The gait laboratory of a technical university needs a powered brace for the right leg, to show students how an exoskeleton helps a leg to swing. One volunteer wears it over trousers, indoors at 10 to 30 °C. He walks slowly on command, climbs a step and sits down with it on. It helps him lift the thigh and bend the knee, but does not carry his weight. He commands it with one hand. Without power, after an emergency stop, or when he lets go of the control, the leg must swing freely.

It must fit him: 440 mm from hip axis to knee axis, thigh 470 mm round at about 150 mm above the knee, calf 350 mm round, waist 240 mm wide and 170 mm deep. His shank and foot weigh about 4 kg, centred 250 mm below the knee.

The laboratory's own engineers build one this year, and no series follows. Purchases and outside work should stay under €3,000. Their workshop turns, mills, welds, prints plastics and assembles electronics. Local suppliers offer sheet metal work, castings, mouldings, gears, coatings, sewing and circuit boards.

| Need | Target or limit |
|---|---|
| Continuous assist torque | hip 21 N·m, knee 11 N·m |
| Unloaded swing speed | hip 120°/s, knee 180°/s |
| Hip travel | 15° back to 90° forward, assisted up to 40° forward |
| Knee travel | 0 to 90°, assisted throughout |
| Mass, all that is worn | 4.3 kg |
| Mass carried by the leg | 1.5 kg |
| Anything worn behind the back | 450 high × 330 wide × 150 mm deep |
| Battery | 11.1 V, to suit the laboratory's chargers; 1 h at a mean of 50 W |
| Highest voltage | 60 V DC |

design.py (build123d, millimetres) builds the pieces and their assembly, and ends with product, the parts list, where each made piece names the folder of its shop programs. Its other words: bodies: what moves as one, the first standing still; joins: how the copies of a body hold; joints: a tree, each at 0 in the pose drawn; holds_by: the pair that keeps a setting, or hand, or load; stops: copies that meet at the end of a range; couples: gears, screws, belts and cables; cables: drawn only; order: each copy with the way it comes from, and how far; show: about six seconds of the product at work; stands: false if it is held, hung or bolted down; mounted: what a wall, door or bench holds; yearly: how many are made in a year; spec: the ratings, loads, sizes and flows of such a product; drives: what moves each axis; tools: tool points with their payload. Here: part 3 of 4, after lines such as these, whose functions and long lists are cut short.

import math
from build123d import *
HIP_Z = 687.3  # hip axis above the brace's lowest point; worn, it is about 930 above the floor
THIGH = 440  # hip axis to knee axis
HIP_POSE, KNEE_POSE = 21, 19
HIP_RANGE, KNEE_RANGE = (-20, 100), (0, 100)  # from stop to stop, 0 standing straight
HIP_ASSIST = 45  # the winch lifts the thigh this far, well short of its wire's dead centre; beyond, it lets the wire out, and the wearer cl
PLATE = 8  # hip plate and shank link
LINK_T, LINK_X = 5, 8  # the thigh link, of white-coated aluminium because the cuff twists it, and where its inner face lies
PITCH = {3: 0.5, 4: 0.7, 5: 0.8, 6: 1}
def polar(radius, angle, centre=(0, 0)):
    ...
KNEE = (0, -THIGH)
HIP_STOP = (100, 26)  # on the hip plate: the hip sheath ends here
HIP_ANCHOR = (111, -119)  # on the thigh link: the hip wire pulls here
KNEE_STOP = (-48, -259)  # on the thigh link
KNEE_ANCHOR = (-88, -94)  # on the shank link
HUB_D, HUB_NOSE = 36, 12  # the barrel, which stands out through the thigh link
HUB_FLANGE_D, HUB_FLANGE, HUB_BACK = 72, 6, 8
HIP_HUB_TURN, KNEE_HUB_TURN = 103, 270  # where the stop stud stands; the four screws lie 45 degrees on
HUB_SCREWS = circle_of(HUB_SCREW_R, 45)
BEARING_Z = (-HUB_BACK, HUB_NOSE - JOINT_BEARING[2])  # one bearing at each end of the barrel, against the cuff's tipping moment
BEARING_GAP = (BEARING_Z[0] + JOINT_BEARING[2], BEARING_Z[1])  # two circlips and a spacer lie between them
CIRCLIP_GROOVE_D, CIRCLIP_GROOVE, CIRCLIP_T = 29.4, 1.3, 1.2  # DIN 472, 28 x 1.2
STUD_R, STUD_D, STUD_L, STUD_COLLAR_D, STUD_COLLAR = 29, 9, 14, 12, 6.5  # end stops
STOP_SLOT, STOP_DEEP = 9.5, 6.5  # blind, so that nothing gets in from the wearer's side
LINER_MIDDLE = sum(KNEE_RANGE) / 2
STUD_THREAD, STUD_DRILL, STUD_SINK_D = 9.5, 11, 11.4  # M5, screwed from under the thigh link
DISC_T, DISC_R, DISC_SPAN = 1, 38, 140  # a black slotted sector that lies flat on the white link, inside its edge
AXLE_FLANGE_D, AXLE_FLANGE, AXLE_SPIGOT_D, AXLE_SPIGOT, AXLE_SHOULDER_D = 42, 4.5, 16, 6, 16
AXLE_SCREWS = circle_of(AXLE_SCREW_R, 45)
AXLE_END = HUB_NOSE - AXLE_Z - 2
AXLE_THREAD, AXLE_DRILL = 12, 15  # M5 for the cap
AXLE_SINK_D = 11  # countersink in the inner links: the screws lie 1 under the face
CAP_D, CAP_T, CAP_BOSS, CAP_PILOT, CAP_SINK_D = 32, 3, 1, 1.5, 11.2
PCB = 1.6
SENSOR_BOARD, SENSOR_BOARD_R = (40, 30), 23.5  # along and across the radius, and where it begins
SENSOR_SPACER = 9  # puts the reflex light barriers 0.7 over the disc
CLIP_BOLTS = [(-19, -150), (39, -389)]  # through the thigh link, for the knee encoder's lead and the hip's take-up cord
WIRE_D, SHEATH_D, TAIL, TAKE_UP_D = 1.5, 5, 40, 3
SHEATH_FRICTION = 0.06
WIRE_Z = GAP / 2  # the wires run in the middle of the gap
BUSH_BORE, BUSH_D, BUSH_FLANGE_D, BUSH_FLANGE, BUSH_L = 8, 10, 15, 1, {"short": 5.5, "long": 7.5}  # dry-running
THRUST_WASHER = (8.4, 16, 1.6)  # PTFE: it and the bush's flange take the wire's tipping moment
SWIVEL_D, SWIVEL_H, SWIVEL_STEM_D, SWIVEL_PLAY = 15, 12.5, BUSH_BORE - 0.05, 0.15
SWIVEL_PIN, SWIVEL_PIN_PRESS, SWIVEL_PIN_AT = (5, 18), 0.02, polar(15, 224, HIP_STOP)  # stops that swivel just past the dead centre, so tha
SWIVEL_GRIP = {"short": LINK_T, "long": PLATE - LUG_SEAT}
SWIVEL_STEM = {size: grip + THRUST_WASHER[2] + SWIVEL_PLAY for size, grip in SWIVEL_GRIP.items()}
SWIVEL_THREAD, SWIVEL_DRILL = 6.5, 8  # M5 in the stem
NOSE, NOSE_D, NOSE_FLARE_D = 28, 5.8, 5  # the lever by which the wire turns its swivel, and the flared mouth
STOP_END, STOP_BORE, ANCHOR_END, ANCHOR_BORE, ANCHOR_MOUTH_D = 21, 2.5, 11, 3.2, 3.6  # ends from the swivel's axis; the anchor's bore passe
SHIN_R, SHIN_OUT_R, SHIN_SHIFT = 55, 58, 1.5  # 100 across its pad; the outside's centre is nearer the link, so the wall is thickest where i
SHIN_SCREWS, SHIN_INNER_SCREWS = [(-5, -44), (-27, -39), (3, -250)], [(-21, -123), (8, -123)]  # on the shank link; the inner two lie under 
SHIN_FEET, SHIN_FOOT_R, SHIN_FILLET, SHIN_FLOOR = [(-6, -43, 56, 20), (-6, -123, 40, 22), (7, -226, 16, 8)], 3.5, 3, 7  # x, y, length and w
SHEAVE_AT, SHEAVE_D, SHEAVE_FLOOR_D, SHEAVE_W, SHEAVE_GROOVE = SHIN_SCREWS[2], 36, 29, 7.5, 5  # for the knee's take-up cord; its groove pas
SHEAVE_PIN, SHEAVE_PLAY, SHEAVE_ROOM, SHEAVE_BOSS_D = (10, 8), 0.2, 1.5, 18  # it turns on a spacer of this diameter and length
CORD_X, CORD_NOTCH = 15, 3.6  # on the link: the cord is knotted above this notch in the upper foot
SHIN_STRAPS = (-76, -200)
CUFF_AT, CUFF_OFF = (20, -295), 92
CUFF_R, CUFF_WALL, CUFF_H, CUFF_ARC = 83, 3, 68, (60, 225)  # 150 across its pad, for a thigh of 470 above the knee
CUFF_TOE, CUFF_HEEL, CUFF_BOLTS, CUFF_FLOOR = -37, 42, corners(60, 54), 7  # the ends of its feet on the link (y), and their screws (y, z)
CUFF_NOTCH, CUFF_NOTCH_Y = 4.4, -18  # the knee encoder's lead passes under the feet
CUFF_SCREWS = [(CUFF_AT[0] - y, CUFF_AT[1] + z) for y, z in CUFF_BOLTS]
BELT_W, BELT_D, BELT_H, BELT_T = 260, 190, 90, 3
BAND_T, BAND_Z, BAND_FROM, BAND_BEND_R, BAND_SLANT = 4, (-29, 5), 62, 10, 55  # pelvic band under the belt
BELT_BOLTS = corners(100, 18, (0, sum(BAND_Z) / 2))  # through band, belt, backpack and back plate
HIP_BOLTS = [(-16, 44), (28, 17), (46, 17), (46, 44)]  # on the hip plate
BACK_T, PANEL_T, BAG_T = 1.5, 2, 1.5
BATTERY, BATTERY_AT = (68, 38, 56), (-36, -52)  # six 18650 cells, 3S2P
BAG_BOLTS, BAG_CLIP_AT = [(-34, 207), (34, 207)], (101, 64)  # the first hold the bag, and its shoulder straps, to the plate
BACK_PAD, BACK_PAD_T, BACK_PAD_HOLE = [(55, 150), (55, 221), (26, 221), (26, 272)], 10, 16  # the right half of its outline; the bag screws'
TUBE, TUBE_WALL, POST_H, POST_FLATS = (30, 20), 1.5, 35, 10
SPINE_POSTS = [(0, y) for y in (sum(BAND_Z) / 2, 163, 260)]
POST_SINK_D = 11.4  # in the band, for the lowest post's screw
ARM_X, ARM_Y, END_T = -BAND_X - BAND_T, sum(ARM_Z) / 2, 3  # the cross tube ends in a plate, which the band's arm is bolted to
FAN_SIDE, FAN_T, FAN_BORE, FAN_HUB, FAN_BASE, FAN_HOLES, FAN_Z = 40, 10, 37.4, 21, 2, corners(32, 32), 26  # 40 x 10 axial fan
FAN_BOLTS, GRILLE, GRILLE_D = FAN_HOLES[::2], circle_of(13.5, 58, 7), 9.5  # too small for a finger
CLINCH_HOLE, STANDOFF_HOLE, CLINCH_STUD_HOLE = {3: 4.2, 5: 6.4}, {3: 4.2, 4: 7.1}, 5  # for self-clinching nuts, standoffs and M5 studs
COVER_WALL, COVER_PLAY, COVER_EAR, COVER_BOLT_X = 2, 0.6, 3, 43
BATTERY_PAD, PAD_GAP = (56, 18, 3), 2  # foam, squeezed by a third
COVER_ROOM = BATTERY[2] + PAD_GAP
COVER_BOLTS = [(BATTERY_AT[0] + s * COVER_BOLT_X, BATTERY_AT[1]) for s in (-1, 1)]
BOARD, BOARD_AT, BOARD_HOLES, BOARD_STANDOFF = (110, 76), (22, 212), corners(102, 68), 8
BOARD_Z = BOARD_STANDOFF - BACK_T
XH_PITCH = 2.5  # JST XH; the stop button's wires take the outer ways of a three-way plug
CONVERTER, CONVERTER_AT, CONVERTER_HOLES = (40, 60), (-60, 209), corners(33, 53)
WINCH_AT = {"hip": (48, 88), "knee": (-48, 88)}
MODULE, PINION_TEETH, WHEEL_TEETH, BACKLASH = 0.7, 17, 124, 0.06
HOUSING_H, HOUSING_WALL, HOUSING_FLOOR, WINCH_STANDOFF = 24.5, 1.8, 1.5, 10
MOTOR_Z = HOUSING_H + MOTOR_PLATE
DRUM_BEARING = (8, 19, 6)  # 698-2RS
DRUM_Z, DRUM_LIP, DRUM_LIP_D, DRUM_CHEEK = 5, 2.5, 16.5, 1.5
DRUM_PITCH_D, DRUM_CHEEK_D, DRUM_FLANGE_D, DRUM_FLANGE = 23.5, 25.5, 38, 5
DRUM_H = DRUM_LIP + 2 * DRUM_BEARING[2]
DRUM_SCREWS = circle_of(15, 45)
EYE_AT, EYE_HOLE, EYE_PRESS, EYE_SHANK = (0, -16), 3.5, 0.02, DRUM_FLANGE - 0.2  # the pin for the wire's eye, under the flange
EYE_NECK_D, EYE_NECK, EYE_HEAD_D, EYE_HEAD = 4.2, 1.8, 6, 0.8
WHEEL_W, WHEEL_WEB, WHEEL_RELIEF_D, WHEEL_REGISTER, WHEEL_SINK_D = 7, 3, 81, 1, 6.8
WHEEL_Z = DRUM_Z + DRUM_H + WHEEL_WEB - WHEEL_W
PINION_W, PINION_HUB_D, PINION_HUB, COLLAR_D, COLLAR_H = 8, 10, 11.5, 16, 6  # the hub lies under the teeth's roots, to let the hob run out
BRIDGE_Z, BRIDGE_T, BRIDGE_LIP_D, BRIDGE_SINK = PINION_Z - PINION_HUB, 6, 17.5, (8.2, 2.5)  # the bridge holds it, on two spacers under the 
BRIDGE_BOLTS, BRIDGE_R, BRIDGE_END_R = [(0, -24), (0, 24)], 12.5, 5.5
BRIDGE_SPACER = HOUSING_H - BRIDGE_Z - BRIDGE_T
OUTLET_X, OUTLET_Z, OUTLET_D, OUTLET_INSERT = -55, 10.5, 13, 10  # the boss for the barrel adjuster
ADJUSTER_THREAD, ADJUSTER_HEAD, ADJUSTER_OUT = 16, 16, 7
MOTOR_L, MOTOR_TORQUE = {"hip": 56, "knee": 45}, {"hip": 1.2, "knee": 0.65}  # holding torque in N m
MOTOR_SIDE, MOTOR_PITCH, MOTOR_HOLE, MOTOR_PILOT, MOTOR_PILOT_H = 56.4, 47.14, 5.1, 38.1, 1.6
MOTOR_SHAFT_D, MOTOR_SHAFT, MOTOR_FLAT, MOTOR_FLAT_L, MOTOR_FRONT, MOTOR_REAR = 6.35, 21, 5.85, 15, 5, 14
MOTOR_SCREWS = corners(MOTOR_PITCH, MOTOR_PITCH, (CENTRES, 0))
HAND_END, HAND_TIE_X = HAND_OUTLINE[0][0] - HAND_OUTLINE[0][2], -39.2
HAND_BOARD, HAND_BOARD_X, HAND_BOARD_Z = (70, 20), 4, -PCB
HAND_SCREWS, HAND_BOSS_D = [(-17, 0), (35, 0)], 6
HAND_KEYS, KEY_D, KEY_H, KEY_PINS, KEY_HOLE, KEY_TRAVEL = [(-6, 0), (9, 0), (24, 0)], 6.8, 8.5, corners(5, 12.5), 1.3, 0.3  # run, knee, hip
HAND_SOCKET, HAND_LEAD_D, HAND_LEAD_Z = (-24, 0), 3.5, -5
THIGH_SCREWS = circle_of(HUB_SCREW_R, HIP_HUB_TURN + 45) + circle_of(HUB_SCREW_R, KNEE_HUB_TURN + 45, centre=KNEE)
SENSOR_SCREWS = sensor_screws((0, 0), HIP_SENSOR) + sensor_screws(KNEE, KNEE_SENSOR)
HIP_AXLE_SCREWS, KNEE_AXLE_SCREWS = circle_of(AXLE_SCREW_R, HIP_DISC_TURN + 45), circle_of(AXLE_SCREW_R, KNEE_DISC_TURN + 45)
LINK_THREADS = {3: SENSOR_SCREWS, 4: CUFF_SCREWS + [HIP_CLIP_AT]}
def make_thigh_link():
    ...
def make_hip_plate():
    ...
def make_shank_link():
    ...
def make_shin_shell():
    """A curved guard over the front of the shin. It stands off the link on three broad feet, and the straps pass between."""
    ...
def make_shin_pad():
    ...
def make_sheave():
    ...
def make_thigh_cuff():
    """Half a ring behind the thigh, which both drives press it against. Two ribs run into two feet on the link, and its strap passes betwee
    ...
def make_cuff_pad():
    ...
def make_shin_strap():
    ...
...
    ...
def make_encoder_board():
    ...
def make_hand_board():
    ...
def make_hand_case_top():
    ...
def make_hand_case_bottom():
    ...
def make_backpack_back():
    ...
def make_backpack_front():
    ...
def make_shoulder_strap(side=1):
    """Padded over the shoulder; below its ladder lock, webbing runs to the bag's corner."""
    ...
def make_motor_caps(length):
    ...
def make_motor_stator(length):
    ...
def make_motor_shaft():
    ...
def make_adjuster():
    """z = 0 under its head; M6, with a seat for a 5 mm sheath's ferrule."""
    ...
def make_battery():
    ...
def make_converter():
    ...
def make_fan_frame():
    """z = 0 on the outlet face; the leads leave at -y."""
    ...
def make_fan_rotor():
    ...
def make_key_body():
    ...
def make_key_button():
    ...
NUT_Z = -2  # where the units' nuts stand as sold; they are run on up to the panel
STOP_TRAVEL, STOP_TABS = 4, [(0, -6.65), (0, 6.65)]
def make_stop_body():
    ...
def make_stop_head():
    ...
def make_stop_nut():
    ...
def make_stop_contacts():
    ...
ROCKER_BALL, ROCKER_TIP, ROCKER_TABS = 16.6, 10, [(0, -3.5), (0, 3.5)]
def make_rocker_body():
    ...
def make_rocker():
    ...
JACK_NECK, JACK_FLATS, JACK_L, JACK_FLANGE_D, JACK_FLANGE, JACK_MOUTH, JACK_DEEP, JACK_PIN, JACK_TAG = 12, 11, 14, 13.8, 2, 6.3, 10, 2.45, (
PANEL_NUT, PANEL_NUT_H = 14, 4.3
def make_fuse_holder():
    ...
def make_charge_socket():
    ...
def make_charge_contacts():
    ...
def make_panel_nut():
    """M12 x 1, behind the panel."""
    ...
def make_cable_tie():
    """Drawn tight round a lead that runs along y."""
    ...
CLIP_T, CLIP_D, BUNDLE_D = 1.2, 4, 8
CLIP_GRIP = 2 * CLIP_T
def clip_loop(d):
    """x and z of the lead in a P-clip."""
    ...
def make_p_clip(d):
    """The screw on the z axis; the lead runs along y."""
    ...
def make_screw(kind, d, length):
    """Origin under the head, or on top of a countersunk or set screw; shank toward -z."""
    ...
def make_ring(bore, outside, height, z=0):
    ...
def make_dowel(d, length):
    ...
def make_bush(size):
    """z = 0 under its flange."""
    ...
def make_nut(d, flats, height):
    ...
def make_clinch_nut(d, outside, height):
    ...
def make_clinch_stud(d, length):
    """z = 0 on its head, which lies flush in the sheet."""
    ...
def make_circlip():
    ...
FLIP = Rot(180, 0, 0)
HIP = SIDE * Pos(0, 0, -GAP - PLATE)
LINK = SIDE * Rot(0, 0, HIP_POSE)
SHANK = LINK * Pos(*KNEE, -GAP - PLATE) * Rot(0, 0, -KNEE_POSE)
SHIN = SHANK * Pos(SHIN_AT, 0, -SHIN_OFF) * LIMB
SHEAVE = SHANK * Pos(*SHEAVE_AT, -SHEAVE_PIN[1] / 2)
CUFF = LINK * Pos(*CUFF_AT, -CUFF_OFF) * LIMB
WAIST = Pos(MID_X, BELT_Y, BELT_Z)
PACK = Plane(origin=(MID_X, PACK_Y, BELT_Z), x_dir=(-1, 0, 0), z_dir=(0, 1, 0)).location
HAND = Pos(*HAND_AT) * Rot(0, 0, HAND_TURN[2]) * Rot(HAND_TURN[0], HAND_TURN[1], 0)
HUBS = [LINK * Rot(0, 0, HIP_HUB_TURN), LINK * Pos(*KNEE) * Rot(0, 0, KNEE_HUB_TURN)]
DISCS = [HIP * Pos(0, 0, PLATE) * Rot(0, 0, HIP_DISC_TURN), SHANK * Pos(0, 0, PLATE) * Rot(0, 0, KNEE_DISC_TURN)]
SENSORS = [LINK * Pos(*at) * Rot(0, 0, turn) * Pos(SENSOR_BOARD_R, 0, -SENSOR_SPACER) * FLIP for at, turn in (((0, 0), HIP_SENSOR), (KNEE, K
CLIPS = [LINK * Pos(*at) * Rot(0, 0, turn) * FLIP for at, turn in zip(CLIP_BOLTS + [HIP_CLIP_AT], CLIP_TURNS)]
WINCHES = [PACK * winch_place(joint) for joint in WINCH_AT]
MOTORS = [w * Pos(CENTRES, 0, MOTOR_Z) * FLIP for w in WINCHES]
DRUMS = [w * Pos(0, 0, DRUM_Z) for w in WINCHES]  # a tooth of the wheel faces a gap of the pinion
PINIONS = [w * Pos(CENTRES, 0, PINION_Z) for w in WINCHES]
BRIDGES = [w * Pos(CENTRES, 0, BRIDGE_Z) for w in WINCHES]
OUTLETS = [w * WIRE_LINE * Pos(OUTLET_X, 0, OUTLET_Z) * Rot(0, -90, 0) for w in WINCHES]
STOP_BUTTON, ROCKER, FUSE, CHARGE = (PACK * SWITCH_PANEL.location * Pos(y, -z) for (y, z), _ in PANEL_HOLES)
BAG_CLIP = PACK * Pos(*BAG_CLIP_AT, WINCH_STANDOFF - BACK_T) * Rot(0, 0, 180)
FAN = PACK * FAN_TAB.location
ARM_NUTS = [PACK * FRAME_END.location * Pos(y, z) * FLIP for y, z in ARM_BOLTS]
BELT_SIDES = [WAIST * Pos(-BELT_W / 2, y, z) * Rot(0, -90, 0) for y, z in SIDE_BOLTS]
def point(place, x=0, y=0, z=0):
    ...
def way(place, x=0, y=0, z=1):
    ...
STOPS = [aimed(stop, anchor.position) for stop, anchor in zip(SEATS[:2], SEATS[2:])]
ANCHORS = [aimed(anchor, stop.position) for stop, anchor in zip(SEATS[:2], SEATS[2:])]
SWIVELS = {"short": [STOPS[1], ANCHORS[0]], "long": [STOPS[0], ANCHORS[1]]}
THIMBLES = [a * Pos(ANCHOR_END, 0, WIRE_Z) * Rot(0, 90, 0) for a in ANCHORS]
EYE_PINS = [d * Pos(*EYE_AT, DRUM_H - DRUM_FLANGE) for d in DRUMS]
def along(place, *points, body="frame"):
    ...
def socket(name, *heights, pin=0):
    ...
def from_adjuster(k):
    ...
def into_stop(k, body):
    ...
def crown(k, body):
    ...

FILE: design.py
def drum_eye(k, body):
    """From the drum's barrel round the pin, and back."""
    throat, barrel = (polar(DRUM_PITCH_D / 2, a) for a in (-45, -65))
    loop = [throat, *[polar((EYE_NECK_D + WIRE_D) / 2, a, EYE_AT) for a in range(-45, -226, -45)], barrel, throat]
    return along(DRUMS[k], *[(x, y, DRUM_H - DRUM_FLANGE - EYE_NECK / 2) for x, y in loop], body=body)


def take_up(k, stations):
    """The rubber cord, from the end of a tail that is stitched into the eye's crown. It is cut to 0.4 of this length, and pulls with 3 to 8 N."""
    body, first = stations[0]
    _, start = crown(k, body)
    return [(body, start + TAIL * (first - start).normalized()), *stations]


def bowden_wire(k, sheath, drum, link):
    """From where it leaves the drum, through the sheath and the anchor, to the throat of its eye."""
    line = WINCHES[k] * WIRE_LINE
    return (along(line, (0, 0, OUTLET_Z), body=drum) + along(line, (OUTLET_X + OUTLET_INSERT, 0, OUTLET_Z)) + sheath
            + along(STOPS[k], (-NOSE, 0, WIRE_Z), body=sheath[-1][0]) + along(ANCHORS[k], (-NOSE, 0, WIRE_Z), (ANCHOR_END - WIRE_D, 0, WIRE_Z), body=link))


def to_socket(k, body):
    return along(SENSORS[k], *[(SENSOR_BOARD[0] + out, 0, PCB + 2) for out in (7, 0)], body=body)


def round_sheave(*angles):
    return along(SHEAVE, *[(*polar((SHEAVE_FLOOR_D + TAKE_UP_D) / 2, a), 0) for a in angles], body="shank")


def through_clip(k, entry):
    x, z = clip_loop(CLIP_D)
    return along(CLIPS[k], *[(x, f * entry, z) for f in (1, 0, -1)], body="thigh")


def down_the_bag(x, angle):
    """Past the hip's winch, and through the clip that takes the pull off the plugs."""
    across, up = polar(2, angle, clip_loop(BUNDLE_D))
    return along(PACK, (x - 12, 178, 28), (x, 125, 16)) + along(BAG_CLIP, (across, -9, up), (across, 9, up))


def motor_lead(k, joint, *between):
    return socket(f"{joint} motor", 0, 14) + along(PACK, *between) + along(MOTORS[k] * Rot(0, 0, 90), *[(0, -MOTOR_SIDE / 2 - out, MOTOR_REAR / 2 - MOTOR_L[joint]) for out in (6, 2)])


WORLD = Pos(0, 0, HIP_Z)
# Neither sheath is bent tighter than a radius of 50. The hip's is 298 long between its seats, and needs 280 to follow its swivel to the rear stop.
HIP_SHEATH = from_adjuster(0) + along(PACK, (118, 1, 10), (142, -20, 6)) + along(WORLD, (42, 66, 128), (31, 31, 126), (21, -1, 123), (11, -33, 119), (10, -59, 104), (13, -75, 75)) + into_stop(0, "frame")
KNEE_SHEATH = (from_adjuster(1) + along(PACK, (30, 0, 14), (62, -19, 19), (96, -35, 24), (130, -51, 30)) + along(WORLD, (45, 117, 89), (10, 138, 50), (-22, 166, -12), (-30, 166, -95))
               + along(LINK, (-121, -122, 15), (-63, -168, 2), (-44, -200, -4), body="thigh") + into_stop(1, "thigh"))
HIP_TAKE_UP = take_up(0, through_clip(1, 6))  # knotted behind the clip
KNEE_TAKE_UP = take_up(1, along(SHANK, (-24, -231, -1), body="shank") + round_sheave(*range(210, 361, 30))
                       + along(SHANK, *[(CORD_X, SHIN_FEET[0][1] + f * (SHIN_FEET[0][3] / 2 + 3), -SHEAVE_PIN[1] / 2) for f in (-1, 1)], body="shank"))  # knotted above the foot
HIP_ENCODER_LEAD = (socket("hip encoder", 0, 14) + along(PACK, (80, 194, 34)) + down_the_bag(104, 60) + along(PACK, (108, 32, 24), (116, 4, 27), (136, -14, 26)) + along(WORLD, (50, 94, 104), (42, 86, 30), (42, 70, -30))
                    + along(LINK, (-56, -100, -22), (-42, -118, -8), body="thigh") + through_clip(2, 8) + to_socket(0, "thigh"))
KNEE_ENCODER_LEAD = (socket("knee encoder", 0, 14) + along(PACK, (82, 208, 36)) + down_the_bag(108, 180) + along(PACK, (110, 32, 29), (116, 6, 32), (137, -12, 31)) + along(WORLD, (54, 100, 104), (46, 94, 30), (38, 84, -40))
                     + along(LINK, (-16, -104, -12), body="thigh") + through_clip(0, 8) + along(LINK, (4, -200, -4), body="thigh")
                     + along(CUFF, *[(CUFF_NOTCH / 2 - CUFF_OFF, CUFF_NOTCH_Y, f * (CUFF_H / 2 + 6)) for f in (1, 0.5, -0.5, -1)], body="thigh") + along(LINK, (22, -354, -8), body="thigh") + to_socket(1, "thigh"))
HAND_LEAD = (socket("hand unit", 0, 14) + along(PACK, (82, 225, 38)) + down_the_bag(112, 300) + along(PACK, (113, 34, 21), (118, 6, 20), (136, -2, 18))
             + along(WORLD, (54, 78, 152), (46, 40, 136), (40, 4, 110), (26, -36, 84), (33, -78, 59), (44, -144, 44), (50, -166, 14), (46, -140, -24), (42, -104, 6), (44, -88, 60), (70, -104, 108))
             + along(HAND, *[(x, 0, HAND_LEAD_Z) for x in (-58, -40, HAND_SOCKET[0] - 4)]))


def tab(place, at, z):
    return along(place, (*at, z), (*at, z - 8))


def stop_wire(side, at):
    run = along(PACK * Pos(0, 0, 1.5 * side), (-62, 28, 32), (-70, 50, 40), (-86, 85, 54), (-86, 160, 54), (-56, 196, 44))
    return tab(STOP_BUTTON, at, -34) + run + socket("stop", 22, 12, 0, pin=XH_PITCH * side)


def terminal(end, x):
    return along(PACK * Pos(*CONVERTER_AT, BOARD_Z + PCB), (x, end * 29, 4), (x, end * 35, 4))


def battery_lead(x):
    return along(PACK * Pos(*BATTERY_AT), (x, BATTERY[1] / 2, 32), (x, BATTERY[1] / 2 + 8, 32))


if __name__ == "__main__":
    m4x8, m4x10, m3x6, m3x16, m5x10 = make_screw("ISO7380", 4, 8), make_screw("ISO4762", 4, 10), make_screw("ISO7380", 3, 6), make_screw("ISO7380", 3, 16), make_screw("ISO7380", 5, 10)
    m4x22, run_on = make_screw("ISO7380", 4, 22), Pos(0, 0, -NUT_Z - BACK_T)
    insert = {d: make_ring(d, d + 1, length, -length) for d, length in ((4, 6), (6, OUTLET_INSERT))}
    wide_washer, m5_washer, panel_nut, shaft = make_ring(4.3, 12, 1), make_ring(5.3, 15, 1), make_panel_nut(), make_motor_shaft()
    hub, axle, cap, disc, circlip = make_bearing_hub(), make_joint_axle(), make_axle_cap(), make_code_disc(), make_circlip()
    joint_inner, joint_outer = make_ring(12, 17.1, 8), make_ring(17.7, 28, 8)
    drum_inner, drum_outer = make_ring(8, 11.5, 6), make_ring(12.1, 19, 6)
    joint_bearings = [h * Pos(0, 0, z) for h in HUBS for z in BEARING_Z]
    drum_bearings = [d * Pos(0, 0, DRUM_LIP + k * DRUM_BEARING[2]) for d in DRUMS for k in (0, 1)]
    swivel_backs = [s * Pos(0, 0, -SWIVEL_GRIP[size]) * FLIP for size, places in SWIVELS.items() for s in places]
    stem_end, across = THRUST_WASHER[2] + SWIVEL_PLAY, Pos(0, 0, WIRE_Z) * Rot(0, 90, 0)
    keys = [HAND * Pos(*key) for key in HAND_KEYS]

    def each(piece, places, offset=Pos()):
        return [place * offset * piece for place in places]

    def at(place, points, z=0, turn=Pos()):
        return [place * Pos(x, y, z) * turn for x, y in points]

    assembly = Compound(children=[
        HIP * make_hip_plate(),  # Hip plate-1
        SHANK * Pos(0, 0, PLATE - STOP_DEEP) * Rot(0, 0, KNEE_HUB_TURN + LINER_MIDDLE) * make_stop_liner(),  # Stop liner-1
        HIP * Pos(*SWIVEL_PIN_AT) * make_dowel(*SWIVEL_PIN),  # Swivel pin-1
        LINK * make_thigh_link(),  # Thigh link-1
        SHANK * make_shank_link(),  # Shank link-1
        SHIN * make_shin_shell(),  # Shin shell-1
        SHIN * make_shin_pad(),  # Shin pad-1
        *each(make_shin_strap(), [SHIN * Pos(-SHIN_SHIFT, 0, z) for z in SHIN_STRAPS]),  # Shin strap
        *each(make_screw("ISO7380", 4, 14), at(SHANK, SHIN_SCREWS[:2], PLATE)),  # Shin screw
        *each(make_screw("ISO7380", 4, 12), at(SHANK, SHIN_INNER_SCREWS, -SHIN_FLOOR, FLIP)),  # Inner shin screw
        *each(insert[4], at(SHANK, SHIN_SCREWS[:2]) + at(SHANK, [SHEAVE_AT], -SHEAVE_PIN[1]) + at(SHANK, SHIN_INNER_SCREWS, 0, FLIP)),  # Insert M4
        SHEAVE * make_sheave(),  # Sheave-1
        SHEAVE * make_ring(4.3, *SHEAVE_PIN, -SHEAVE_PIN[1] / 2),  # Sheave spacer-1
        SHANK * Pos(*SHEAVE_AT, PLATE) * m4x22,  # Sheave screw-1
        CUFF * make_thigh_cuff(),  # Thigh cuff-1
        CUFF * make_cuff_pad(),  # Cuff pad-1
        CUFF * make_thigh_strap(),  # Thigh strap-1
        *each(make_screw("ISO4762", 4, 12), at(LINK, CUFF_SCREWS, -CUFF_FLOOR, FLIP)),  # Cuff screw
        *each(hub, HUBS),  # Bearing hub
        *each(make_screw("ISO7380", 4, 10), at(LINK, THIGH_SCREWS, LINK_T)),  # Hub screw
        *each(make_stop_stud(), HUBS, Pos(STUD_R, 0, -HUB_FLANGE) * FLIP),  # Stop stud
        *each(make_screw("ISO10642", 5, 14), HUBS, Pos(STUD_R, 0, (CAP_SINK_D - STUD_SINK_D) / 2)),  # Stud screw
        *each(joint_outer, joint_bearings),  # Joint bearing outer
        *each(joint_inner, joint_bearings),  # Joint bearing inner
        *each(circlip, [h * Pos(0, 0, z) for h in HUBS for z in (BEARING_GAP[0], BEARING_GAP[1] - CIRCLIP_T)]),  # Circlip
        *each(make_bearing_spacer(), HUBS, Pos(0, 0, BEARING_GAP[0])),  # Bearing spacer
        *each(disc, DISCS),  # Code disc
        *each(axle, DISCS, Pos(0, 0, DISC_T)),  # Joint axle
        *each(make_screw("ISO10642", 4, 12), at(HIP, HIP_AXLE_SCREWS, (AXLE_SINK_D - 8.96) / 2, FLIP) + at(SHANK, KNEE_AXLE_SCREWS, (AXLE_SINK_D - 8.96) / 2, FLIP)),  # Axle screw
        *each(cap, HUBS, Pos(0, 0, HUB_NOSE)),  # Axle cap
        *each(make_screw("ISO10642", 5, 16), HUBS, Pos(0, 0, HUB_NOSE + CAP_BOSS + CAP_T)),  # Cap screw
        *each(make_encoder_board(), SENSORS),  # Encoder board
        *each(make_ring(3.2, 6, SENSOR_SPACER), at(LINK, SENSOR_SCREWS, 0, FLIP)),  # Spacer
        *each(m3x16, at(LINK, SENSOR_SCREWS, -SENSOR_SPACER - PCB, FLIP)),  # Encoder screw
        *each(make_p_clip(CLIP_D), CLIPS),  # P-clip
        BAG_CLIP * make_p_clip(BUNDLE_D),  # Bundle clip-1
        *each(make_screw("ISO7380", 4, 14), at(LINK, CLIP_BOLTS, LINK_T)),  # Clip bolt
        *each(make_nut(4, 7, 5), CLIPS[:2], Pos(0, 0, CLIP_GRIP)),  # Clip nut
        *each(m4x8, [CLIPS[2], BAG_CLIP], Pos(0, 0, CLIP_GRIP)),  # Clip screw
        *each(make_bush("short"), SWIVELS["short"]),  # Short bush
        *each(make_bush("long"), SWIVELS["long"]),  # Long bush
        *each(make_short_swivel(), SWIVELS["short"]),  # Short swivel
        *each(make_long_swivel(), SWIVELS["long"]),  # Long swivel
        *each(make_sheath_stop(), STOPS, across),  # Sheath stop
        *each(make_wire_anchor(), ANCHORS, across),  # Wire anchor
        *each(make_thimble(), THIMBLES),  # Thimble
        *each(make_ring(*THRUST_WASHER), swivel_backs),  # Thrust washer
        *each(m5_washer, swivel_backs, Pos(0, 0, stem_end)),  # Swivel washer
        *each(make_screw("ISO7380", 5, 6), swivel_backs, Pos(0, 0, stem_end + 1)),  # Swivel screw
        WAIST * make_waist_belt(),  # Waist belt-1
        WAIST * make_belt_flap(),  # Belt flap-1
        WAIST * make_pelvic_band(),  # Pelvic band-1
        *each(wide_washer, BELT_SIDES),  # Side washer
        *each(m4x8, BELT_SIDES, Pos(0, 0, 1)),  # Side screw
        WAIST * make_lumbar_pad(),  # Lumbar pad-1
        *each(m5x10, at(HIP, HIP_BOLTS, -BAND_T, FLIP)),  # Hip screw
        *each(m5x10, ARM_NUTS, Pos(0, 0, -END_T - BAND_T) * FLIP),  # Arm screw
        *each(make_screw("ISO7380", 5, 14), at(PACK, BELT_BOLTS, -BACK_T - PANEL_T - BELT_T - BAND_T, FLIP)),  # Belt screw
        *each(m5_washer, at(PACK, BAG_BOLTS, -BACK_T - PANEL_T, FLIP)),  # Bag washer
        *each(make_screw("ISO7380", 5, 8), at(PACK, BAG_BOLTS, -BACK_T - PANEL_T - 1, FLIP)),  # Bag screw
        PACK * Pos(0, 0, -BACK_T - PANEL_T - BACK_PAD_T) * make_back_pad(),  # Back pad-1
        PACK * make_backpack_back(),  # Backpack back-1
        PACK * make_backpack_front(),  # Backpack front-1
        WAIST * make_shoulder_strap(1),  # Right shoulder strap-1
        WAIST * make_shoulder_strap(-1),  # Left shoulder strap-1
        PACK * make_back_plate(),  # Back plate-1
        PACK * make_spine(),  # Spine-1
        PACK * make_cross_tube(),  # Cross tube-1
        PACK * FRAME_END.location * make_end_plate(),  # End plate-1
        *each(make_nut(5, POST_FLATS, POST_H), at(PACK, SPINE_POSTS)),  # Post
        *each(make_clinch_stud(5, 10), at(PACK, SPINE_POSTS[1:], -BACK_T)),  # Clinch stud
        *each(m5x10, at(PACK, SPINE_POSTS, POST_H + TUBE_WALL)),  # Spine screw
        PACK * Pos(*SPINE_POSTS[0], (POST_SINK_D - CAP_SINK_D) / 2 - BACK_T - PANEL_T - BELT_T - BAND_T) * FLIP * make_screw("ISO10642", 5, 20),  # Post screw-1
        *each(make_clinch_nut(5, 8.7, 2), at(PACK, BELT_BOLTS + BAG_BOLTS) + ARM_NUTS),  # Clinch nut M5
        *each(make_clinch_nut(3, 6.3, 1.5), at(PACK, COVER_BOLTS)),  # Clinch nut M3
        *each(make_ring(4, STANDOFF_HOLE[4], WINCH_STANDOFF), at(PACK, WINCH_BOLTS + [BAG_CLIP_AT], -BACK_T)),  # Standoff M4
        *each(make_ring(3, STANDOFF_HOLE[3], BOARD_STANDOFF), at(PACK, BOARD_BOLTS, -BACK_T)),  # Standoff M3
        *each(make_winch_housing(), WINCHES),  # Winch housing
        *each(make_motor_plate(), WINCHES, Pos(0, 0, HOUSING_H)),  # Motor plate
        *each(make_screw("ISO4762", 4, 30), at(PACK, WINCH_BOLTS, MOTOR_Z)),  # Winch screw
        MOTORS[0] * Rot(0, 0, 90) * make_motor_caps(MOTOR_L["hip"]),  # Hip motor caps-1
        MOTORS[0] * Rot(0, 0, 90) * make_motor_stator(MOTOR_L["hip"]),  # Hip motor stator-1
        MOTORS[0] * shaft,  # Hip motor shaft-1
        MOTORS[1] * Rot(0, 0, 90) * make_motor_caps(MOTOR_L["knee"]),  # Knee motor caps-1
        MOTORS[1] * Rot(0, 0, 90) * make_motor_stator(MOTOR_L["knee"]),  # Knee motor stator-1
        MOTORS[1] * shaft,  # Knee motor shaft-1
        *each(m4x10, [p for w in WINCHES for p in at(w, MOTOR_SCREWS, MOTOR_Z + MOTOR_FRONT)]),  # Motor screw
        *each(make_pinion(), PINIONS),  # Pinion
        *each(make_pinion_collar(), PINIONS),  # Pinion collar
        *each(make_screw("ISO4026", 3, 5), PINIONS, Pos(MOTOR_FLAT - MOTOR_SHAFT_D / 2 + 5, 0, -COLLAR_H / 2) * Rot(0, 90, 0)),  # Pinion screw
        *each(make_pinion_bridge(), BRIDGES),  # Pinion bridge
        *each(make_ring(13.5, 19, 5), BRIDGES),  # Pinion bearing outer
        *each(make_ring(10, 12.9, 5), BRIDGES),  # Pinion bearing inner
        *each(make_ring(4.3, 8, BRIDGE_SPACER), [p for b in BRIDGES for p in at(b, BRIDGE_BOLTS, BRIDGE_T)]),  # Bridge spacer
        *each(m4x22, [p for b in BRIDGES for p in at(b, BRIDGE_BOLTS, BRIDGE_SINK[1], FLIP)]),  # Bridge screw
        *each(make_drum_axle(), WINCHES, Pos(0, 0, HOUSING_H)),  # Drum axle
        *each(wide_washer, WINCHES, Pos(0, 0, MOTOR_Z)),  # Drum axle washer
        *each(m4x8, WINCHES, Pos(0, 0, MOTOR_Z + 1)),  # Drum axle screw
        *each(make_drum(), DRUMS),  # Drum
        *each(make_eye_pin(), EYE_PINS),  # Eye pin
        *each(drum_outer, drum_bearings),  # Drum bearing outer

        *each(drum_inner, drum_bearings),  # Drum bearing inner
        *each(make_gear_wheel(), DRUMS, Pos(0, 0, WHEEL_Z - DRUM_Z)),  # Gear wheel
        *each(make_screw("ISO10642", 3, 8), [p for d in DRUMS for p in at(d, DRUM_SCREWS, DRUM_H + WHEEL_WEB - 0.04)]),  # Wheel screw
        *each(insert[6], OUTLETS),  # Insert M6
        *each(make_nut(6, 10, 3), OUTLETS),  # Adjuster nut
        *each(make_adjuster(), OUTLETS, Pos(0, 0, ADJUSTER_OUT)),  # Adjuster
        PACK * Pos(*BATTERY_AT) * make_battery(),  # Battery-1
        PACK * Pos(*BATTERY_AT, COVER_ROOM - BATTERY_PAD[2]) * make_battery_pad(),  # Battery pad-1
        PACK * Pos(*BATTERY_AT) * make_battery_cover(),  # Battery cover-1
        *each(make_screw("ISO7380", 3, 6), at(PACK, COVER_BOLTS, COVER_EAR + 2)),  # Cover screw
        PACK * Pos(*BOARD_AT, BOARD_Z) * make_main_board(),  # Main board-1
        PACK * Pos(*CONVERTER_AT, BOARD_Z) * make_converter(),  # Converter-1
        *each(m3x6, at(PACK, BOARD_BOLTS, BOARD_Z + PCB)),  # Board screw
        FAN * make_fan_frame(),  # Fan frame-1
        FAN * make_fan_rotor(),  # Fan rotor-1
        *each(m3x16, at(FAN, FAN_BOLTS, -BACK_T, FLIP)),  # Fan screw
        *each(make_nut(3, 5.5, 4), at(FAN, FAN_BOLTS, FAN_T)),  # Fan nut
        STOP_BUTTON * make_stop_body(),  # Stop body-1
        STOP_BUTTON * make_stop_head(),  # Stop head-1
        STOP_BUTTON * run_on * make_stop_nut(),  # Stop nut-1
        STOP_BUTTON * make_stop_contacts(),  # Stop contacts-1
        ROCKER * make_rocker_body(),  # Main switch-1
        ROCKER * make_rocker(),  # Rocker-1
        FUSE * make_fuse_holder(),  # Fuse holder-1
        FUSE * run_on * panel_nut,  # Fuse nut-1
        CHARGE * make_charge_socket(),  # Charge socket-1
        CHARGE * make_charge_contacts(),  # Charge contacts-1
        CHARGE * run_on * panel_nut,  # Charge nut-1
        HAND * Pos(HAND_TIE_X, 0, HAND_LEAD_Z) * Rot(0, 0, 90) * FLIP * make_cable_tie(),  # Cable tie-1
        HAND * make_hand_case_bottom(),  # Hand case bottom-1
        HAND * make_hand_case_top(),  # Hand case top-1
        HAND * Pos(0, 0, HAND_BOARD_Z) * make_hand_board(),  # Hand board-1
        *each(make_key_body(), keys),  # Key body
        *each(make_key_button(), keys),  # Key
        *each(make_screw("TAPPING", 2.2, 9.5), at(HAND, HAND_SCREWS, -4, FLIP)),  # Hand screw
    ])


def copies(name, *numbers):
    return [f"{name}-{n}" for n in numbers]


def made(folder, material, finish, *threads, **more):
    return {"folder": folder, "material": material, "finish": finish, **({"threads": list(threads)} if threads else {}), **more}


def bought(name, material=None, finish=None, grams=None, **more):
    return {"bought": name, **({"material": material, "grams": grams} if material else {}), **({"finish": finish} if finish else {}), **more}


def thread(d, start, end, male=False, pitch=None):
    return {"male": male, "d": d, "pitch": pitch or PITCH[d], "from": list(start), "to": list(end)}


def wire_arms(stop, anchor, angles):
    """The wire's lever about a joint, with the anchor turned by each of the angles."""
    places = [polar(math.hypot(*anchor), math.degrees(math.atan2(anchor[1], anchor[0])) + angle) for angle in angles]
    return [abs(stop[0] * y - stop[1] * x) / math.dist(stop, (x, y)) for x, y in places]


def sheath_share(stations):
    """What a sheath passes of the pull, by the sum of its bends."""
    legs = [b - a for (_, a), (_, b) in zip(stations, stations[1:])]
    return math.exp(-SHEATH_FRICTION * sum(math.radians(a.get_angle(b)) for a, b in zip(legs, legs[1:])))


ARMS = {"hip": wire_arms(HIP_STOP, HIP_ANCHOR, range(HIP_RANGE[0], HIP_ASSIST + 1)),
        "knee": wire_arms((KNEE_STOP[0], KNEE_STOP[1] + THIGH), KNEE_ANCHOR, range(-KNEE_RANGE[1], 1 - KNEE_RANGE[0]))}
GEAR_RATIO, GEAR_EFFICIENCY = WHEEL_TEETH / PINION_TEETH, 0.97
EFFICIENCY = {"hip": GEAR_EFFICIENCY * sheath_share(HIP_SHEATH), "knee": GEAR_EFFICIENCY * sheath_share(KNEE_SHEATH)}
# At the shortest lever of the knee's range, and of the hip's up to HIP_ASSIST; where the lever is longer, the controller sets less current. Peak is the motor's holding torque, and rated is half of it.
PEAK = {joint: math.floor(MOTOR_TORQUE[joint] * GEAR_RATIO * EFFICIENCY[joint] * min(arms) / (DRUM_PITCH_D / 2)) for joint, arms in ARMS.items()}
MOTOR_NAMES = {joint: f"NEMA stepper motor 23, 56 x {MOTOR_L[joint]}, D shaft {MOTOR_SHAFT_D}, {MOTOR_TORQUE[joint]} N m" for joint in MOTOR_L}
BAG, HOLDER, JACK = "backpack 10 l, zipped all round", "panel fuse holder 5 x 20, M12, with fuse T10 A", "DC barrel socket, panel 5.5 x 2.5, M12, 24 V 5 A"
BLOWER = "axial fan 40 x 40 x 10, 5 V, 11 m3/h"
STOP, SWITCH, KEY = "emergency stop button 16 mm, 30 mm head, twist release, 1 NC", "round rocker switch, hole 20, on-off, 10 A 250 V", "tactile switch 12 x 12 x 8.5, through-hole, 2.6 N"
ALU, HARD_ALU, GEAR_STEEL, WHITE = "aluminium 6061-T6", "aluminium 7075-T6", "alloy steel 42CrMo4", "white plastic"


def put(names, start=None, travel=40):
    return {"put": [names] if isinstance(names, str) else names, **({"from": start, "travel": travel} if start else {})}


def group(name, *steps):
    return {"group": name, "steps": list(steps)}


OUT, IN, REAR, FRONT = (-1, 0, 0), (1, 0, 0), (0, 1, 0), (0, -1, 0)


def hub_steps(n):
    bearing = lambda k: [f"Joint bearing outer-{k}", f"Joint bearing inner-{k}"]
    return [group(f"hub {n}", put(f"Bearing hub-{n}"), put(f"Circlip-{2 * n - 1}", IN), put(f"Circlip-{2 * n}", OUT), put(bearing(2 * n - 1), IN), put(f"Bearing spacer-{n}", OUT), put(bearing(2 * n), OUT),
                  put(f"Stop stud-{n}", IN), put(f"Stud screw-{n}", OUT)),
            put(f"@hub {n}", IN)]


def axle_steps(n):
    return [put(f"Code disc-{n}", OUT), put(f"Joint axle-{n}", OUT), put(copies("Axle screw", *range(4 * n - 3, 4 * n + 1)), IN)]


def swivel_steps(size, n, tube):
    place, k = SWIVELS[size.lower()][n - 1], n + 2 * (size == "Long")
    return [put(f"{size} bush-{n}", way(place)), group(f"swivel {k}", put(f"{size} swivel-{n}"), put(tube, way(place, 1, 0, 0))), put(f"@swivel {k}", way(place)),
            *[put(f"{name}-{k}", -way(place)) for name in ("Thrust washer", "Swivel washer", "Swivel screw")]]


def swivel_parts(size, n, tube):
    return [f"{size} bush-{n}", f"{size} swivel-{n}", tube, *[f"{name}-{n + 2 * (size == 'Long')}" for name in ("Thrust washer", "Swivel washer", "Swivel screw")]]


def encoder_steps(n):
    return [put(copies("Spacer", 2 * n - 1, 2 * n), IN, 10), put(f"Encoder board-{n}", IN), put(copies("Encoder screw", 2 * n - 1, 2 * n), IN)]


def motor_parts(joint, *parts):
    return [f"{joint.capitalize()} motor {part}-1" for part in parts]


def winch_steps(n, joint):
    """Motor, gears and drum lift out of the housing as one, on three screws."""
    four, outlet = range(4 * n - 3, 4 * n + 1), way(OUTLETS[n - 1])
    return [
        group(f"housing {n}", put(f"Winch housing-{n}"), put(f"Insert M6-{n}", outlet), group(f"adjuster {n}", put(f"Adjuster-{n}"), put(f"Adjuster nut-{n}", -outlet)), put(f"@adjuster {n}", outlet)),
        group(f"motor {n}", put(motor_parts(joint, "caps", "stator", "shaft")), put(f"Motor plate-{n}", FRONT), put(copies("Motor screw", *four), REAR, 70),
              put(f"Drum axle-{n}", FRONT), put(f"Drum axle washer-{n}", REAR), put(f"Drum axle screw-{n}", REAR), put(f"Pinion-{n}", FRONT),
              group(f"drum {n}", put(f"Drum-{n}"), put(f"Eye pin-{n}", FRONT), *[put([f"Drum bearing outer-{k}", f"Drum bearing inner-{k}"], REAR) for k in (2 * n - 1, 2 * n)], put(f"Gear wheel-{n}", REAR), put(copies("Wheel screw", *four), REAR)),
              put(f"@drum {n}", FRONT), put(f"Pinion collar-{n}", FRONT), put(f"Pinion screw-{n}", way(PINIONS[n - 1], 1, 0, 0), 10),
              put(copies("Bridge spacer", 2 * n - 1, 2 * n), FRONT), group(f"bridge {n}", put(f"Pinion bridge-{n}"), put([f"Pinion bearing outer-{n}", f"Pinion bearing inner-{n}"], FRONT)),
              put(f"@bridge {n}", FRONT), put(copies("Bridge screw", 2 * n - 1, 2 * n), FRONT)),
        put(f"@housing {n}", REAR), put(f"@motor {n}", REAR), put(copies("Winch screw", 3 * n - 2, 3 * n - 1, 3 * n), REAR)]


# Screws in the joints, swivels and winches have a nylon locking patch, as liquid lockers craze ABS. The gears are greased.
ORDER = [
    put("Back plate-1"), put(copies("Clinch nut M5", *range(1, 7)) + copies("Clinch nut M3", 1, 2), REAR),
    put(copies("Standoff M4", *range(1, 8)) + copies("Standoff M3", *range(1, 9)) + copies("Clinch stud", 1, 2), FRONT), put(copies("Post", 2, 3), REAR),
    put(["Stop body-1", "Stop head-1"], IN), put("Stop nut-1", OUT, 20), put("Stop contacts-1", OUT, 20), put(["Main switch-1", "Rocker-1"], IN),
    put("Fuse holder-1", IN), put(["Charge socket-1", "Charge contacts-1"], IN), put(["Fuse nut-1", "Charge nut-1"], OUT),
    put(["Fan frame-1", "Fan rotor-1"], OUT), put(copies("Fan screw", 1, 2), IN), put(copies("Fan nut", 1, 2), OUT),
    *winch_steps(1, "hip"), *winch_steps(2, "knee"),
    put(["Main board-1", "Converter-1"], REAR), put(copies("Board screw", *range(1, 9)), REAR), put("Bundle clip-1", REAR), put("Clip screw-2", REAR),
    put("Battery-1", REAR), group("cover", put("Battery cover-1"), put("Battery pad-1", FRONT, 70)), put("@cover", REAR, 70), put(copies("Cover screw", 1, 2), REAR),
    group("frame", put("Spine-1"), put("Cross tube-1", OUT), put("End plate-1", OUT), put(copies("Clinch nut M5", 7, 8), IN), put("Post-1", FRONT), put("Spine screw-1", REAR)),
    put("@frame", REAR, 80), put(copies("Spine screw", 2, 3), REAR),
    put(["Backpack back-1", "Right shoulder strap-1", "Left shoulder strap-1"], FRONT), put(copies("Bag washer", 1, 2), FRONT, 20), put(copies("Bag screw", 1, 2), FRONT, 20), put("Back pad-1", FRONT, 20),
    group("belt", put("Pelvic band-1"), {"put": ["Waist belt-1"], "in_place": "wound"}, put("Belt flap-1", FRONT), put(copies("Side washer", 1, 2), OUT), put(copies("Side screw", 1, 2), OUT)),
    put("@belt", FRONT, 220), put(copies("Belt screw", 1, 2, 3, 4) + ["Post screw-1"], FRONT, 25), put(copies("Arm screw", 1, 2), OUT), put("Lumbar pad-1", way(WAIST, 1, -1, 0), 20),
    group("leg",
          put("Thigh link-1"), *hub_steps(1), *hub_steps(2), put(copies("Hub screw", *range(1, 9)), OUT), *encoder_steps(1), *encoder_steps(2),
          put(copies("Clip bolt", 1, 2), OUT), put(copies("P-clip", 1, 2, 3), IN), put(copies("Clip nut", 1, 2), IN), put("Clip screw-1", IN),
          *swivel_steps("Short", 1, "Sheath stop-2"), *swivel_steps("Short", 2, "Wire anchor-1"),
          group("hip", put("Hip plate-1"), put("Swivel pin-1", OUT), *axle_steps(1), *swivel_steps("Long", 1, "Sheath stop-1")),
          group("shank", put("Shank link-1"), put("Stop liner-1", OUT), *axle_steps(2), *swivel_steps("Long", 2, "Wire anchor-2"),
                put(copies("Insert M4", 4, 5), IN), put("Sheave spacer-1", IN), put("Sheave-1", IN), group("shell", put("Shin shell-1"), put(copies("Insert M4", 1, 2, 3), OUT)), put("@shell", IN),
                put(copies("Shin screw", 1, 2) + ["Sheave screw-1"], OUT), put(copies("Inner shin screw", 1, 2), IN), put("Shin pad-1", way(SHIN, 1, 1, 0), 30)),
          put(["@hip"], IN), put(["@shank"], IN), put(copies("Axle cap", 1, 2), OUT), put(copies("Cap screw", 1, 2), OUT),
          put("Thigh cuff-1", IN), put(copies("Cuff screw", 1, 2, 3, 4), IN), put("Cuff pad-1", way(CUFF, 1, -1, 0), 30),
          {"put": ["Thigh strap-1", "Shin strap-1", "Shin strap-2"], "in_place": "wound"}),
    put("@leg", OUT), put(copies("Hip screw", 1, 2, 3, 4), IN), *[put(f"Thimble-{n}", way(place), 15) for n, place in enumerate(THIMBLES, 1)],
    group("hand unit", put("Hand case top-1"), group("keys", put("Hand board-1"), *[put([f"Key body-{n}", f"Key-{n}"], way(HAND)) for n in (1, 2, 3)]),
          put("@keys", -way(HAND)), put("Cable tie-1", -way(HAND)), put("Hand case bottom-1", -way(HAND)), put(copies("Hand screw", 1, 2), -way(HAND))),
    put("@hand unit", FRONT), put("Backpack front-1", REAR, 130),
]

product = {
    "name": "Leg exoskeleton",
    "yearly": 1,
    "pieces": {
        "Hip plate": made("hip_plate", ALU, "white paint", *[thread(5, (*p, 0), (*p, PLATE)) for p in HIP_BOLTS]),
        "Thigh link": made("thigh_link", ALU, "white paint", *[thread(d, (*p, 0), (*p, LINK_T)) for d, points in LINK_THREADS.items() for p in points]),
        "Shank link": made("shank_link", "ABS", WHITE),
        "Shin shell": made("shin_shell", "PA12", WHITE),
        "Shin pad": made("shin_pad", "foam", "#e4e2de plastic"),
        "Sheave": made("sheave", "acetal (POM)", WHITE),
        "Shin strap": made("shin_strap", "fabric", "#e9e0d8 fabric"),
        "Thigh cuff": made("thigh_cuff", "PA12", "black plastic"),
        "Cuff pad": made("cuff_pad", "foam", "black foam"),
        "Thigh strap": made("thigh_strap", "fabric", "black fabric"),
        "Bearing hub": made("bearing_hub", ALU, "aluminium", *[thread(4, (*p, 0), (*p, -HUB_FLANGE)) for p in HUB_SCREWS]),
        "Joint axle": made("joint_axle", HARD_ALU, "aluminium", thread(5, (0, 0, AXLE_END), (0, 0, AXLE_END - AXLE_THREAD)), *[thread(4, (*p, 0), (*p, AXLE_FLANGE)) for p in AXLE_SCREWS]),
        "Stop stud": made("stop_stud", HARD_ALU, "aluminium", thread(5, (0, 0, 0), (0, 0, STUD_THREAD))),
        "Stop liner": made("stop_liner", ALU, "aluminium"),
        "Axle cap": made("axle_cap", ALU, "aluminium"),
        "Bearing spacer": made("bearing_spacer", ALU, "aluminium"),
        "Code disc": made("code_disc", ALU, "black paint"),
        "Encoder board": made("encoder_board", "FR4", "red plastic"),
        **{f"{size.capitalize()} swivel": made(f"{size}_swivel", HARD_ALU, "aluminium", thread(5, (0, 0, -stem), (0, 0, SWIVEL_THREAD - stem))) for size, stem in SWIVEL_STEM.items()},
        "Sheath stop": made("sheath_stop", ALU, "aluminium"),
        "Wire anchor": made("wire_anchor", ALU, "aluminium"),
        "Thimble": made("thimble", HARD_ALU, "aluminium"),
        "Waist belt": made("waist_belt", "fabric", "#b3202a fabric"),
        "Belt flap": made("belt_flap", "fabric", "black fabric"),
        "Pelvic band": made("pelvic_band", ALU, "black paint"),
        "Lumbar pad": made("lumbar_pad", "foam", "black foam"),
        "Back plate": made("back_plate", "aluminium 5052-H32", "aluminium"),
        "Spine": made("spine", ALU, "aluminium"),
        "Cross tube": made("cross_tube", ALU, "aluminium"),
        "End plate": made("end_plate", ALU, "aluminium"),
        "Back pad": made("back_pad", "foam", "black foam"),
        "Winch housing": made("winch_housing", "PA12", WHITE),
        "Motor plate": made("motor_plate", ALU, "aluminium"),
        "Drum axle": made("drum_axle", "stainless steel 303", "stainless steel"),
        "Drum": made("drum", HARD_ALU, "aluminium"),
        "Eye pin": made("eye_pin", HARD_ALU, "aluminium"),
        "Gear wheel": made("gear_wheel", GEAR_STEEL, "blackened steel"),
        "Pinion": made("pinion", GEAR_STEEL, "blackened steel"),
        "Pinion collar": made("pinion_collar", "stainless steel 303", "stainless steel"),
        "Pinion bridge": made("pinion_bridge", ALU, "aluminium"),
        "Battery pad": made("battery_pad", "foam", "black foam"),
        "Battery cover": made("battery_cover", "PA12", WHITE),
        "Main board": made("main_board", "FR4", "green plastic"),
        "Hand case bottom": made("hand_case_bottom", "PA12", WHITE),
        "Hand case top": made("hand_case_top", "PA12", WHITE),
        "Hand board": made("hand_board", "FR4", "green plastic"),
        "Backpack back": bought(BAG, "fabric", "#2f5fa8 fabric", 60),
        "Backpack front": bought(BAG, "fabric", "#3a72c4 fabric", 90),
        "Right shoulder strap": bought(BAG, "fabric", "#4a82d0 fabric", 30),
        "Left shoulder strap": bought(BAG, "fabric", "#4a82d0 fabric", 30),
        **{f"{joint.capitalize()} motor {part}": bought(MOTOR_NAMES[joint], material, finish, grams) for joint, stator in (("hip", 588.3), ("knee", 398.3))
           for part, material, finish, grams in (("caps", "die-cast aluminium", "aluminium", 105.8), ("stator", "laminated steel", "black paint", stator), ("shaft", "stainless steel 303", "ground steel", 5.9))},
        "Adjuster": bought("Bowden barrel adjuster M6 x 16, seat 6 x 12", "aluminium", "aluminium", 2, threads=[thread(6, (0, 0, 0), (0, 0, -ADJUSTER_THREAD), male=True)]),
        "Battery": bought("lithium-ion battery pack 3S2P, 11.1 V 5.2 Ah, with protection board (15 A), thermistor and XT30 socket", "PVC", "blue plastic", 290),
        "Converter": bought("step-up converter module, 9 to 13 V in, 48 V 2 A out", "FR4", "blue paint", 55),
        "Fan frame": bought(BLOWER, "pbt, glass-filled", "black plastic", 9.9),
        "Fan rotor": bought(BLOWER, "pbt, glass-filled, on a steel ring magnet", "dark grey plastic", 6.8),
        **{f"{size.capitalize()} bush": bought(f"flanged plain bush 8 x 10 x {BUSH_L[size]}, flange 15, plastic", "filled pa6 with solid lubricant", "dark grey plastic", grams) for size, grams in (("short", 0.37), ("long", 0.45))},
        "Thrust washer": bought("ptfe washer M8, 8.4 x 16 x 1.6", "ptfe", WHITE, 0.5),
        "Stop body": bought(STOP, "pa6", "yellow plastic", 5, threads=[thread(16, (0, 0, -9.5), (0, 0, -0.5), True, 1)]),
        "Stop head": bought(STOP, "pa6", "red plastic", 6),
        "Stop nut": bought(STOP, "pa6", "grey plastic", 1.5, threads=[thread(16, (0, 0, -5.9), (0, 0, -2), pitch=1)]),
        "Stop contacts": bought(STOP, "pa6", "grey plastic", 5),
        "Main switch": bought(SWITCH, "pa6", "black plastic", 4.1),
        "Rocker": bought(SWITCH, "pc", "black plastic", 1.6),
        "Fuse holder": bought(HOLDER, "pa6", "black plastic", 6, threads=[thread(12, (0, 0, -11), (0, 0, 0), True, 1)]),
        "Charge socket": bought(JACK, "pa6", "black plastic", 2.01, threads=[thread(12, (0, 0, -JACK_L), (0, 0, 0), True, 1)]),
        "Charge contacts": bought(JACK, "brass", "nickel", 0.55),
        **{name: bought(unit, "brass", "nickel", 2.07, threads=[thread(12, (0, 0, NUT_Z - PANEL_NUT_H), (0, 0, NUT_Z), pitch=1)]) for name, unit in (("Fuse nut", HOLDER), ("Charge nut", JACK))},
        "Key body": bought(KEY, "pa6", "black plastic", 0.85),
        "Key": bought(KEY, "pom", "grey plastic", 0.28),
        "P-clip": bought("nylon P-clip 4 mm, 10 wide, M4, black", "pa6", "black plastic", 0.55, flexible=True),
        "Bundle clip": bought("nylon P-clip 8 mm, 10 wide, M4, black", "pa6", "black plastic", 0.75, flexible=True),
        "Cable tie": bought("nylon cable tie, 2.5 wide, drawn round a 3.5 mm lead", "pa66", WHITE, 0.3),
        "Circlip": bought("bore circlip DIN 472 28 x 1.2, groove 29.4 x 1.3", "spring steel", "blackened spring steel", 1.8, flexible=True),
        "Spacer": bought("round spacer M3 x 9, bore 3.2, outside 6, nylon", "pa6", WHITE, 0.2),
        **{name: bought("large or penny washer ISO7093 M4, 12 x 1, zinc steel", "steel", "zinc steel", 0.8) for name in ("Side washer", "Drum axle washer")},
        **{name: bought("large or penny washer ISO7093 M5, 15 x 1, zinc steel", "steel", "zinc steel", 1.2) for name in ("Swivel washer", "Bag washer")},
        "Swivel pin": bought("ISO2338 {}x{}".format(*SWIVEL_PIN)),
        "Sheave spacer": bought("aluminium round spacer M4 x 8, plain, outside 10", "aluminium", "aluminium", 1.4),
        "Bridge spacer": bought("aluminium round spacer M4 x 15, plain, outside 8", "aluminium", "aluminium", 1.45),
        "Post": bought("aluminium hexagon standoff M5 x 35, tapped through, 10 across flats", "aluminium", "aluminium", 6.5, threads=[thread(5, (0, 0, 0.8), (0, 0, POST_H - 0.8))]),
        **{name: bought(size, finish="zinc steel" if size.startswith("ISO") else None) for name, size in {
            "Joint bearing outer": "BEARING 6001", "Joint bearing inner": "BEARING 6001", "Drum bearing outer": "BEARING 698", "Drum bearing inner": "BEARING 698",
            "Pinion bearing outer": "BEARING 6800", "Pinion bearing inner": "BEARING 6800", "Bridge screw": "ISO7380 M4x22", "Sheave screw": "ISO7380 M4x22", "Inner shin screw": "ISO7380 M4x12",
            "Clinch stud": "STUD M5x10", "Spine screw": "ISO7380 M5x10", "Post screw": "ISO10642 M5x20",
            "Stud screw": "ISO10642 M5x14", "Arm screw": "ISO7380 M5x10", "Fan screw": "ISO7380 M3x16", "Fan nut": "ISO10511 M3", "Insert M4": "INSERT M4x6", "Insert M6": "INSERT M6x10",
            "Clinch nut M3": "CLINCH M3", "Clinch nut M5": "CLINCH M5", "Standoff M3": "STANDOFF M3x8", "Standoff M4": "STANDOFF M4x10", "Side screw": "ISO7380 M4x8", "Adjuster nut": "ISO4035 M6",
            "Shin screw": "ISO7380 M4x14", "Hub screw": "ISO7380 M4x10", "Cuff screw": "ISO4762 M4x12", "Axle screw": "ISO10642 M4x12", "Cap screw": "ISO10642 M5x16",
            "Encoder screw": "ISO7380 M3x16", "Clip bolt": "ISO7380 M4x14", "Clip nut": "ISO10511 M4", "Clip screw": "ISO7380 M4x8", "Swivel screw": "ISO7380 M5x6", "Hip screw": "ISO7380 M5x10",
            "Belt screw": "ISO7380 M5x14", "Bag screw": "ISO7380 M5x8", "Winch screw": "ISO4762 M4x30", "Motor screw": "ISO4762 M4x10", "Pinion screw": "ISO4026 M3x5",
            "Drum axle screw": "ISO7380 M4x8", "Wheel screw": "ISO10642 M3x8", "Cover screw": "ISO7380 M3x6", "Board screw": "ISO7380 M3x6", "Hand screw": "TAPPING 2.2x9.5"}.items()},
    },
    "bodies": {
        "frame": ["Hip plate-1"],
        "thigh": ["Thigh link-1", "Thigh cuff-1", "Cuff pad-1", "Thigh strap-1", *swivel_parts("Short", 1, "Sheath stop-2"), *swivel_parts("Short", 2, "Wire anchor-1"), "Thimble-1", *copies("Hub screw", *range(1, 9)),
                  *[c for name in ("Bearing hub", "Stop stud", "Stud screw", "Encoder board", "Clip bolt", "Clip nut") for c in copies(name, 1, 2)], *copies("P-clip", 1, 2, 3), "Clip screw-1",
                  *[c for name in ("Joint bearing outer", "Circlip", "Cuff screw", "Spacer", "Encoder screw") for c in copies(name, 1, 2, 3, 4)]],
        "shank": ["Shank link-1", "Stop liner-1", "Shin shell-1", "Shin pad-1", "Code disc-2", "Joint axle-2", "Bearing spacer-2", "Axle cap-2", "Cap screw-2", *swivel_parts("Long", 2, "Wire anchor-2"), "Thimble-2",
                  *copies("Shin strap", 1, 2), *copies("Shin screw", 1, 2), *copies("Inner shin screw", 1, 2), "Sheave spacer-1", "Sheave screw-1", *copies("Insert M4", 1, 2, 3, 4, 5),
                  *copies("Axle screw", 5, 6, 7, 8), *copies("Joint bearing inner", 3, 4)],
        "sheave": ["Sheave-1"],
        **{f"{joint} drum": [f"Drum-{n}", f"Eye pin-{n}", f"Gear wheel-{n}", *copies("Drum bearing outer", 2 * n - 1, 2 * n), *copies("Wheel screw", *range(4 * n - 3, 4 * n + 1))] for n, joint in enumerate(WINCH_AT, 1)},
        **{f"{joint} rotor": [*motor_parts(joint, "shaft"), f"Pinion-{n}", f"Pinion collar-{n}", f"Pinion screw-{n}", f"Pinion bearing inner-{n}"] for n, joint in enumerate(WINCH_AT, 1)},
        "fan": ["Fan rotor-1"],
        "stop head": ["Stop head-1"],
        "rocker": ["Rocker-1"],
        **{f"key {n}": [f"Key-{n}"] for n in (1, 2, 3)},
    },
    "joins": [
        ["Shin pad-1", "Shin shell-1", "glue"], ["Cuff pad-1", "Thigh cuff-1", "glue"], ["Lumbar pad-1", "Pelvic band-1", "glue"], ["Battery pad-1", "Battery cover-1", "glue"], ["Main switch-1", "Back plate-1", "snap"],
        ["Back pad-1", "Backpack back-1", "glue"], ["Cross tube-1", "Spine-1", "weld"], ["End plate-1", "Cross tube-1", "weld"],  # TIG, all round
        ["Belt flap-1", "Waist belt-1", "sew"],  # sewn at one end only: the other closes by hook and loop
        ["Shin strap-1", "Shin shell-1", "tie"], ["Shin strap-2", "Shin shell-1", "tie"], ["Thigh strap-1", "Thigh cuff-1", "tie"],  # wrapped, and closed by hook and loop
        *[[c, "Shin shell-1", "press"] for c in copies("Insert M4", 1, 2, 3)],
        *[[c, "Shank link-1", "press"] for c in copies("Insert M4", 4, 5)],
        *[[c, "Back plate-1", "press"] for name, count in (("Clinch nut M5", 6), ("Clinch nut M3", 2), ("Clinch stud", 2), ("Standoff M4", 7), ("Standoff M3", 8)) for c in copies(name, *range(1, count + 1))],
        *[[c, "End plate-1", "press"] for c in copies("Clinch nut M5", 7, 8)],
        *[[f"Pinion bearing outer-{n}", f"Pinion bridge-{n}", "press"] for n in (1, 2)],
        *[[f"Insert M6-{n}", f"Winch housing-{n}", "press"] for n in (1, 2)],
        *[[bush, link, "press"] for bush, link in (("Short bush-1", "Thigh link-1"), ("Short bush-2", "Thigh link-1"), ("Long bush-1", "Hip plate-1"), ("Long bush-2", "Shank link-1"))],
        *[[tube, barrel, "press"] for tube, barrel in (("Sheath stop-1", "Long swivel-1"), ("Sheath stop-2", "Short swivel-1"), ("Wire anchor-1", "Short swivel-2"), ("Wire anchor-2", "Long swivel-2"))],
        *[[f"{ring}-{n}", f"{seat}-{(n + 1) // 2}", "press"] for n in (1, 2, 3, 4) for ring, seat in (("Joint bearing outer", "Bearing hub"), ("Drum bearing outer", "Drum"))],
        ["Stop liner-1", "Shank link-1", "glue"], ["Swivel pin-1", "Hip plate-1", "press"], *[[f"Eye pin-{n}", f"Drum-{n}", "press"] for n in (1, 2)],
        *[[c, "Hand board-1", "solder"] for c in copies("Key body", 1, 2, 3)],
    ],
    "joints": [
        {"name": "hip", "type": "hinge", "on": "frame", "moves": "thigh", "at": point(LINK), "axis": way(LINK), "range": [a - HIP_POSE for a in HIP_RANGE]},
        {"name": "knee", "type": "hinge", "on": "thigh", "moves": "shank", "at": point(LINK, *KNEE), "axis": -way(LINK), "range": [a - KNEE_POSE for a in KNEE_RANGE]},
        *[{"name": f"{joint} {part}", "type": "hinge", "on": "frame", "moves": f"{joint} {part}", "at": point(place), "axis": way(place)}
          for k, joint in enumerate(WINCH_AT) for part, place in (("drum", DRUMS[k]), ("rotor", PINIONS[k]))],
        {"name": "sheave", "type": "hinge", "on": "shank", "moves": "sheave", "at": point(SHEAVE), "axis": way(SHEAVE)},
        {"name": "fan", "type": "hinge", "on": "frame", "moves": "fan", "at": point(FAN), "axis": way(FAN)},
        {"name": "stop", "type": "slide", "on": "frame", "moves": "stop head", "at": point(STOP_BUTTON), "axis": -way(STOP_BUTTON), "range": [0, STOP_TRAVEL], "holds_by": ["Stop head-1", "Stop body-1"]},
        {"name": "main switch", "type": "hinge", "on": "frame", "moves": "rocker", "at": point(ROCKER), "axis": way(ROCKER, -1, 0, 0), "range": [0, 2 * ROCKER_TIP], "holds_by": ["Rocker-1", "Main switch-1"]},
        *[{"name": f"key {n}", "type": "slide", "on": "frame", "moves": f"key {n}", "at": point(HAND, *key), "axis": -way(HAND), "range": [0, KEY_TRAVEL], "holds_by": "hand"} for n, key in enumerate(HAND_KEYS, 1)],
    ],
    "stops": [{"joint": joint, "at": end - pose, "between": [f"Stop stud-{n}", plate]}
              for n, joint, ends, pose, plate in ((1, "hip", HIP_RANGE, HIP_POSE, "Hip plate-1"), (2, "knee", KNEE_RANGE, KNEE_POSE, "Stop liner-1")) for end in ends],
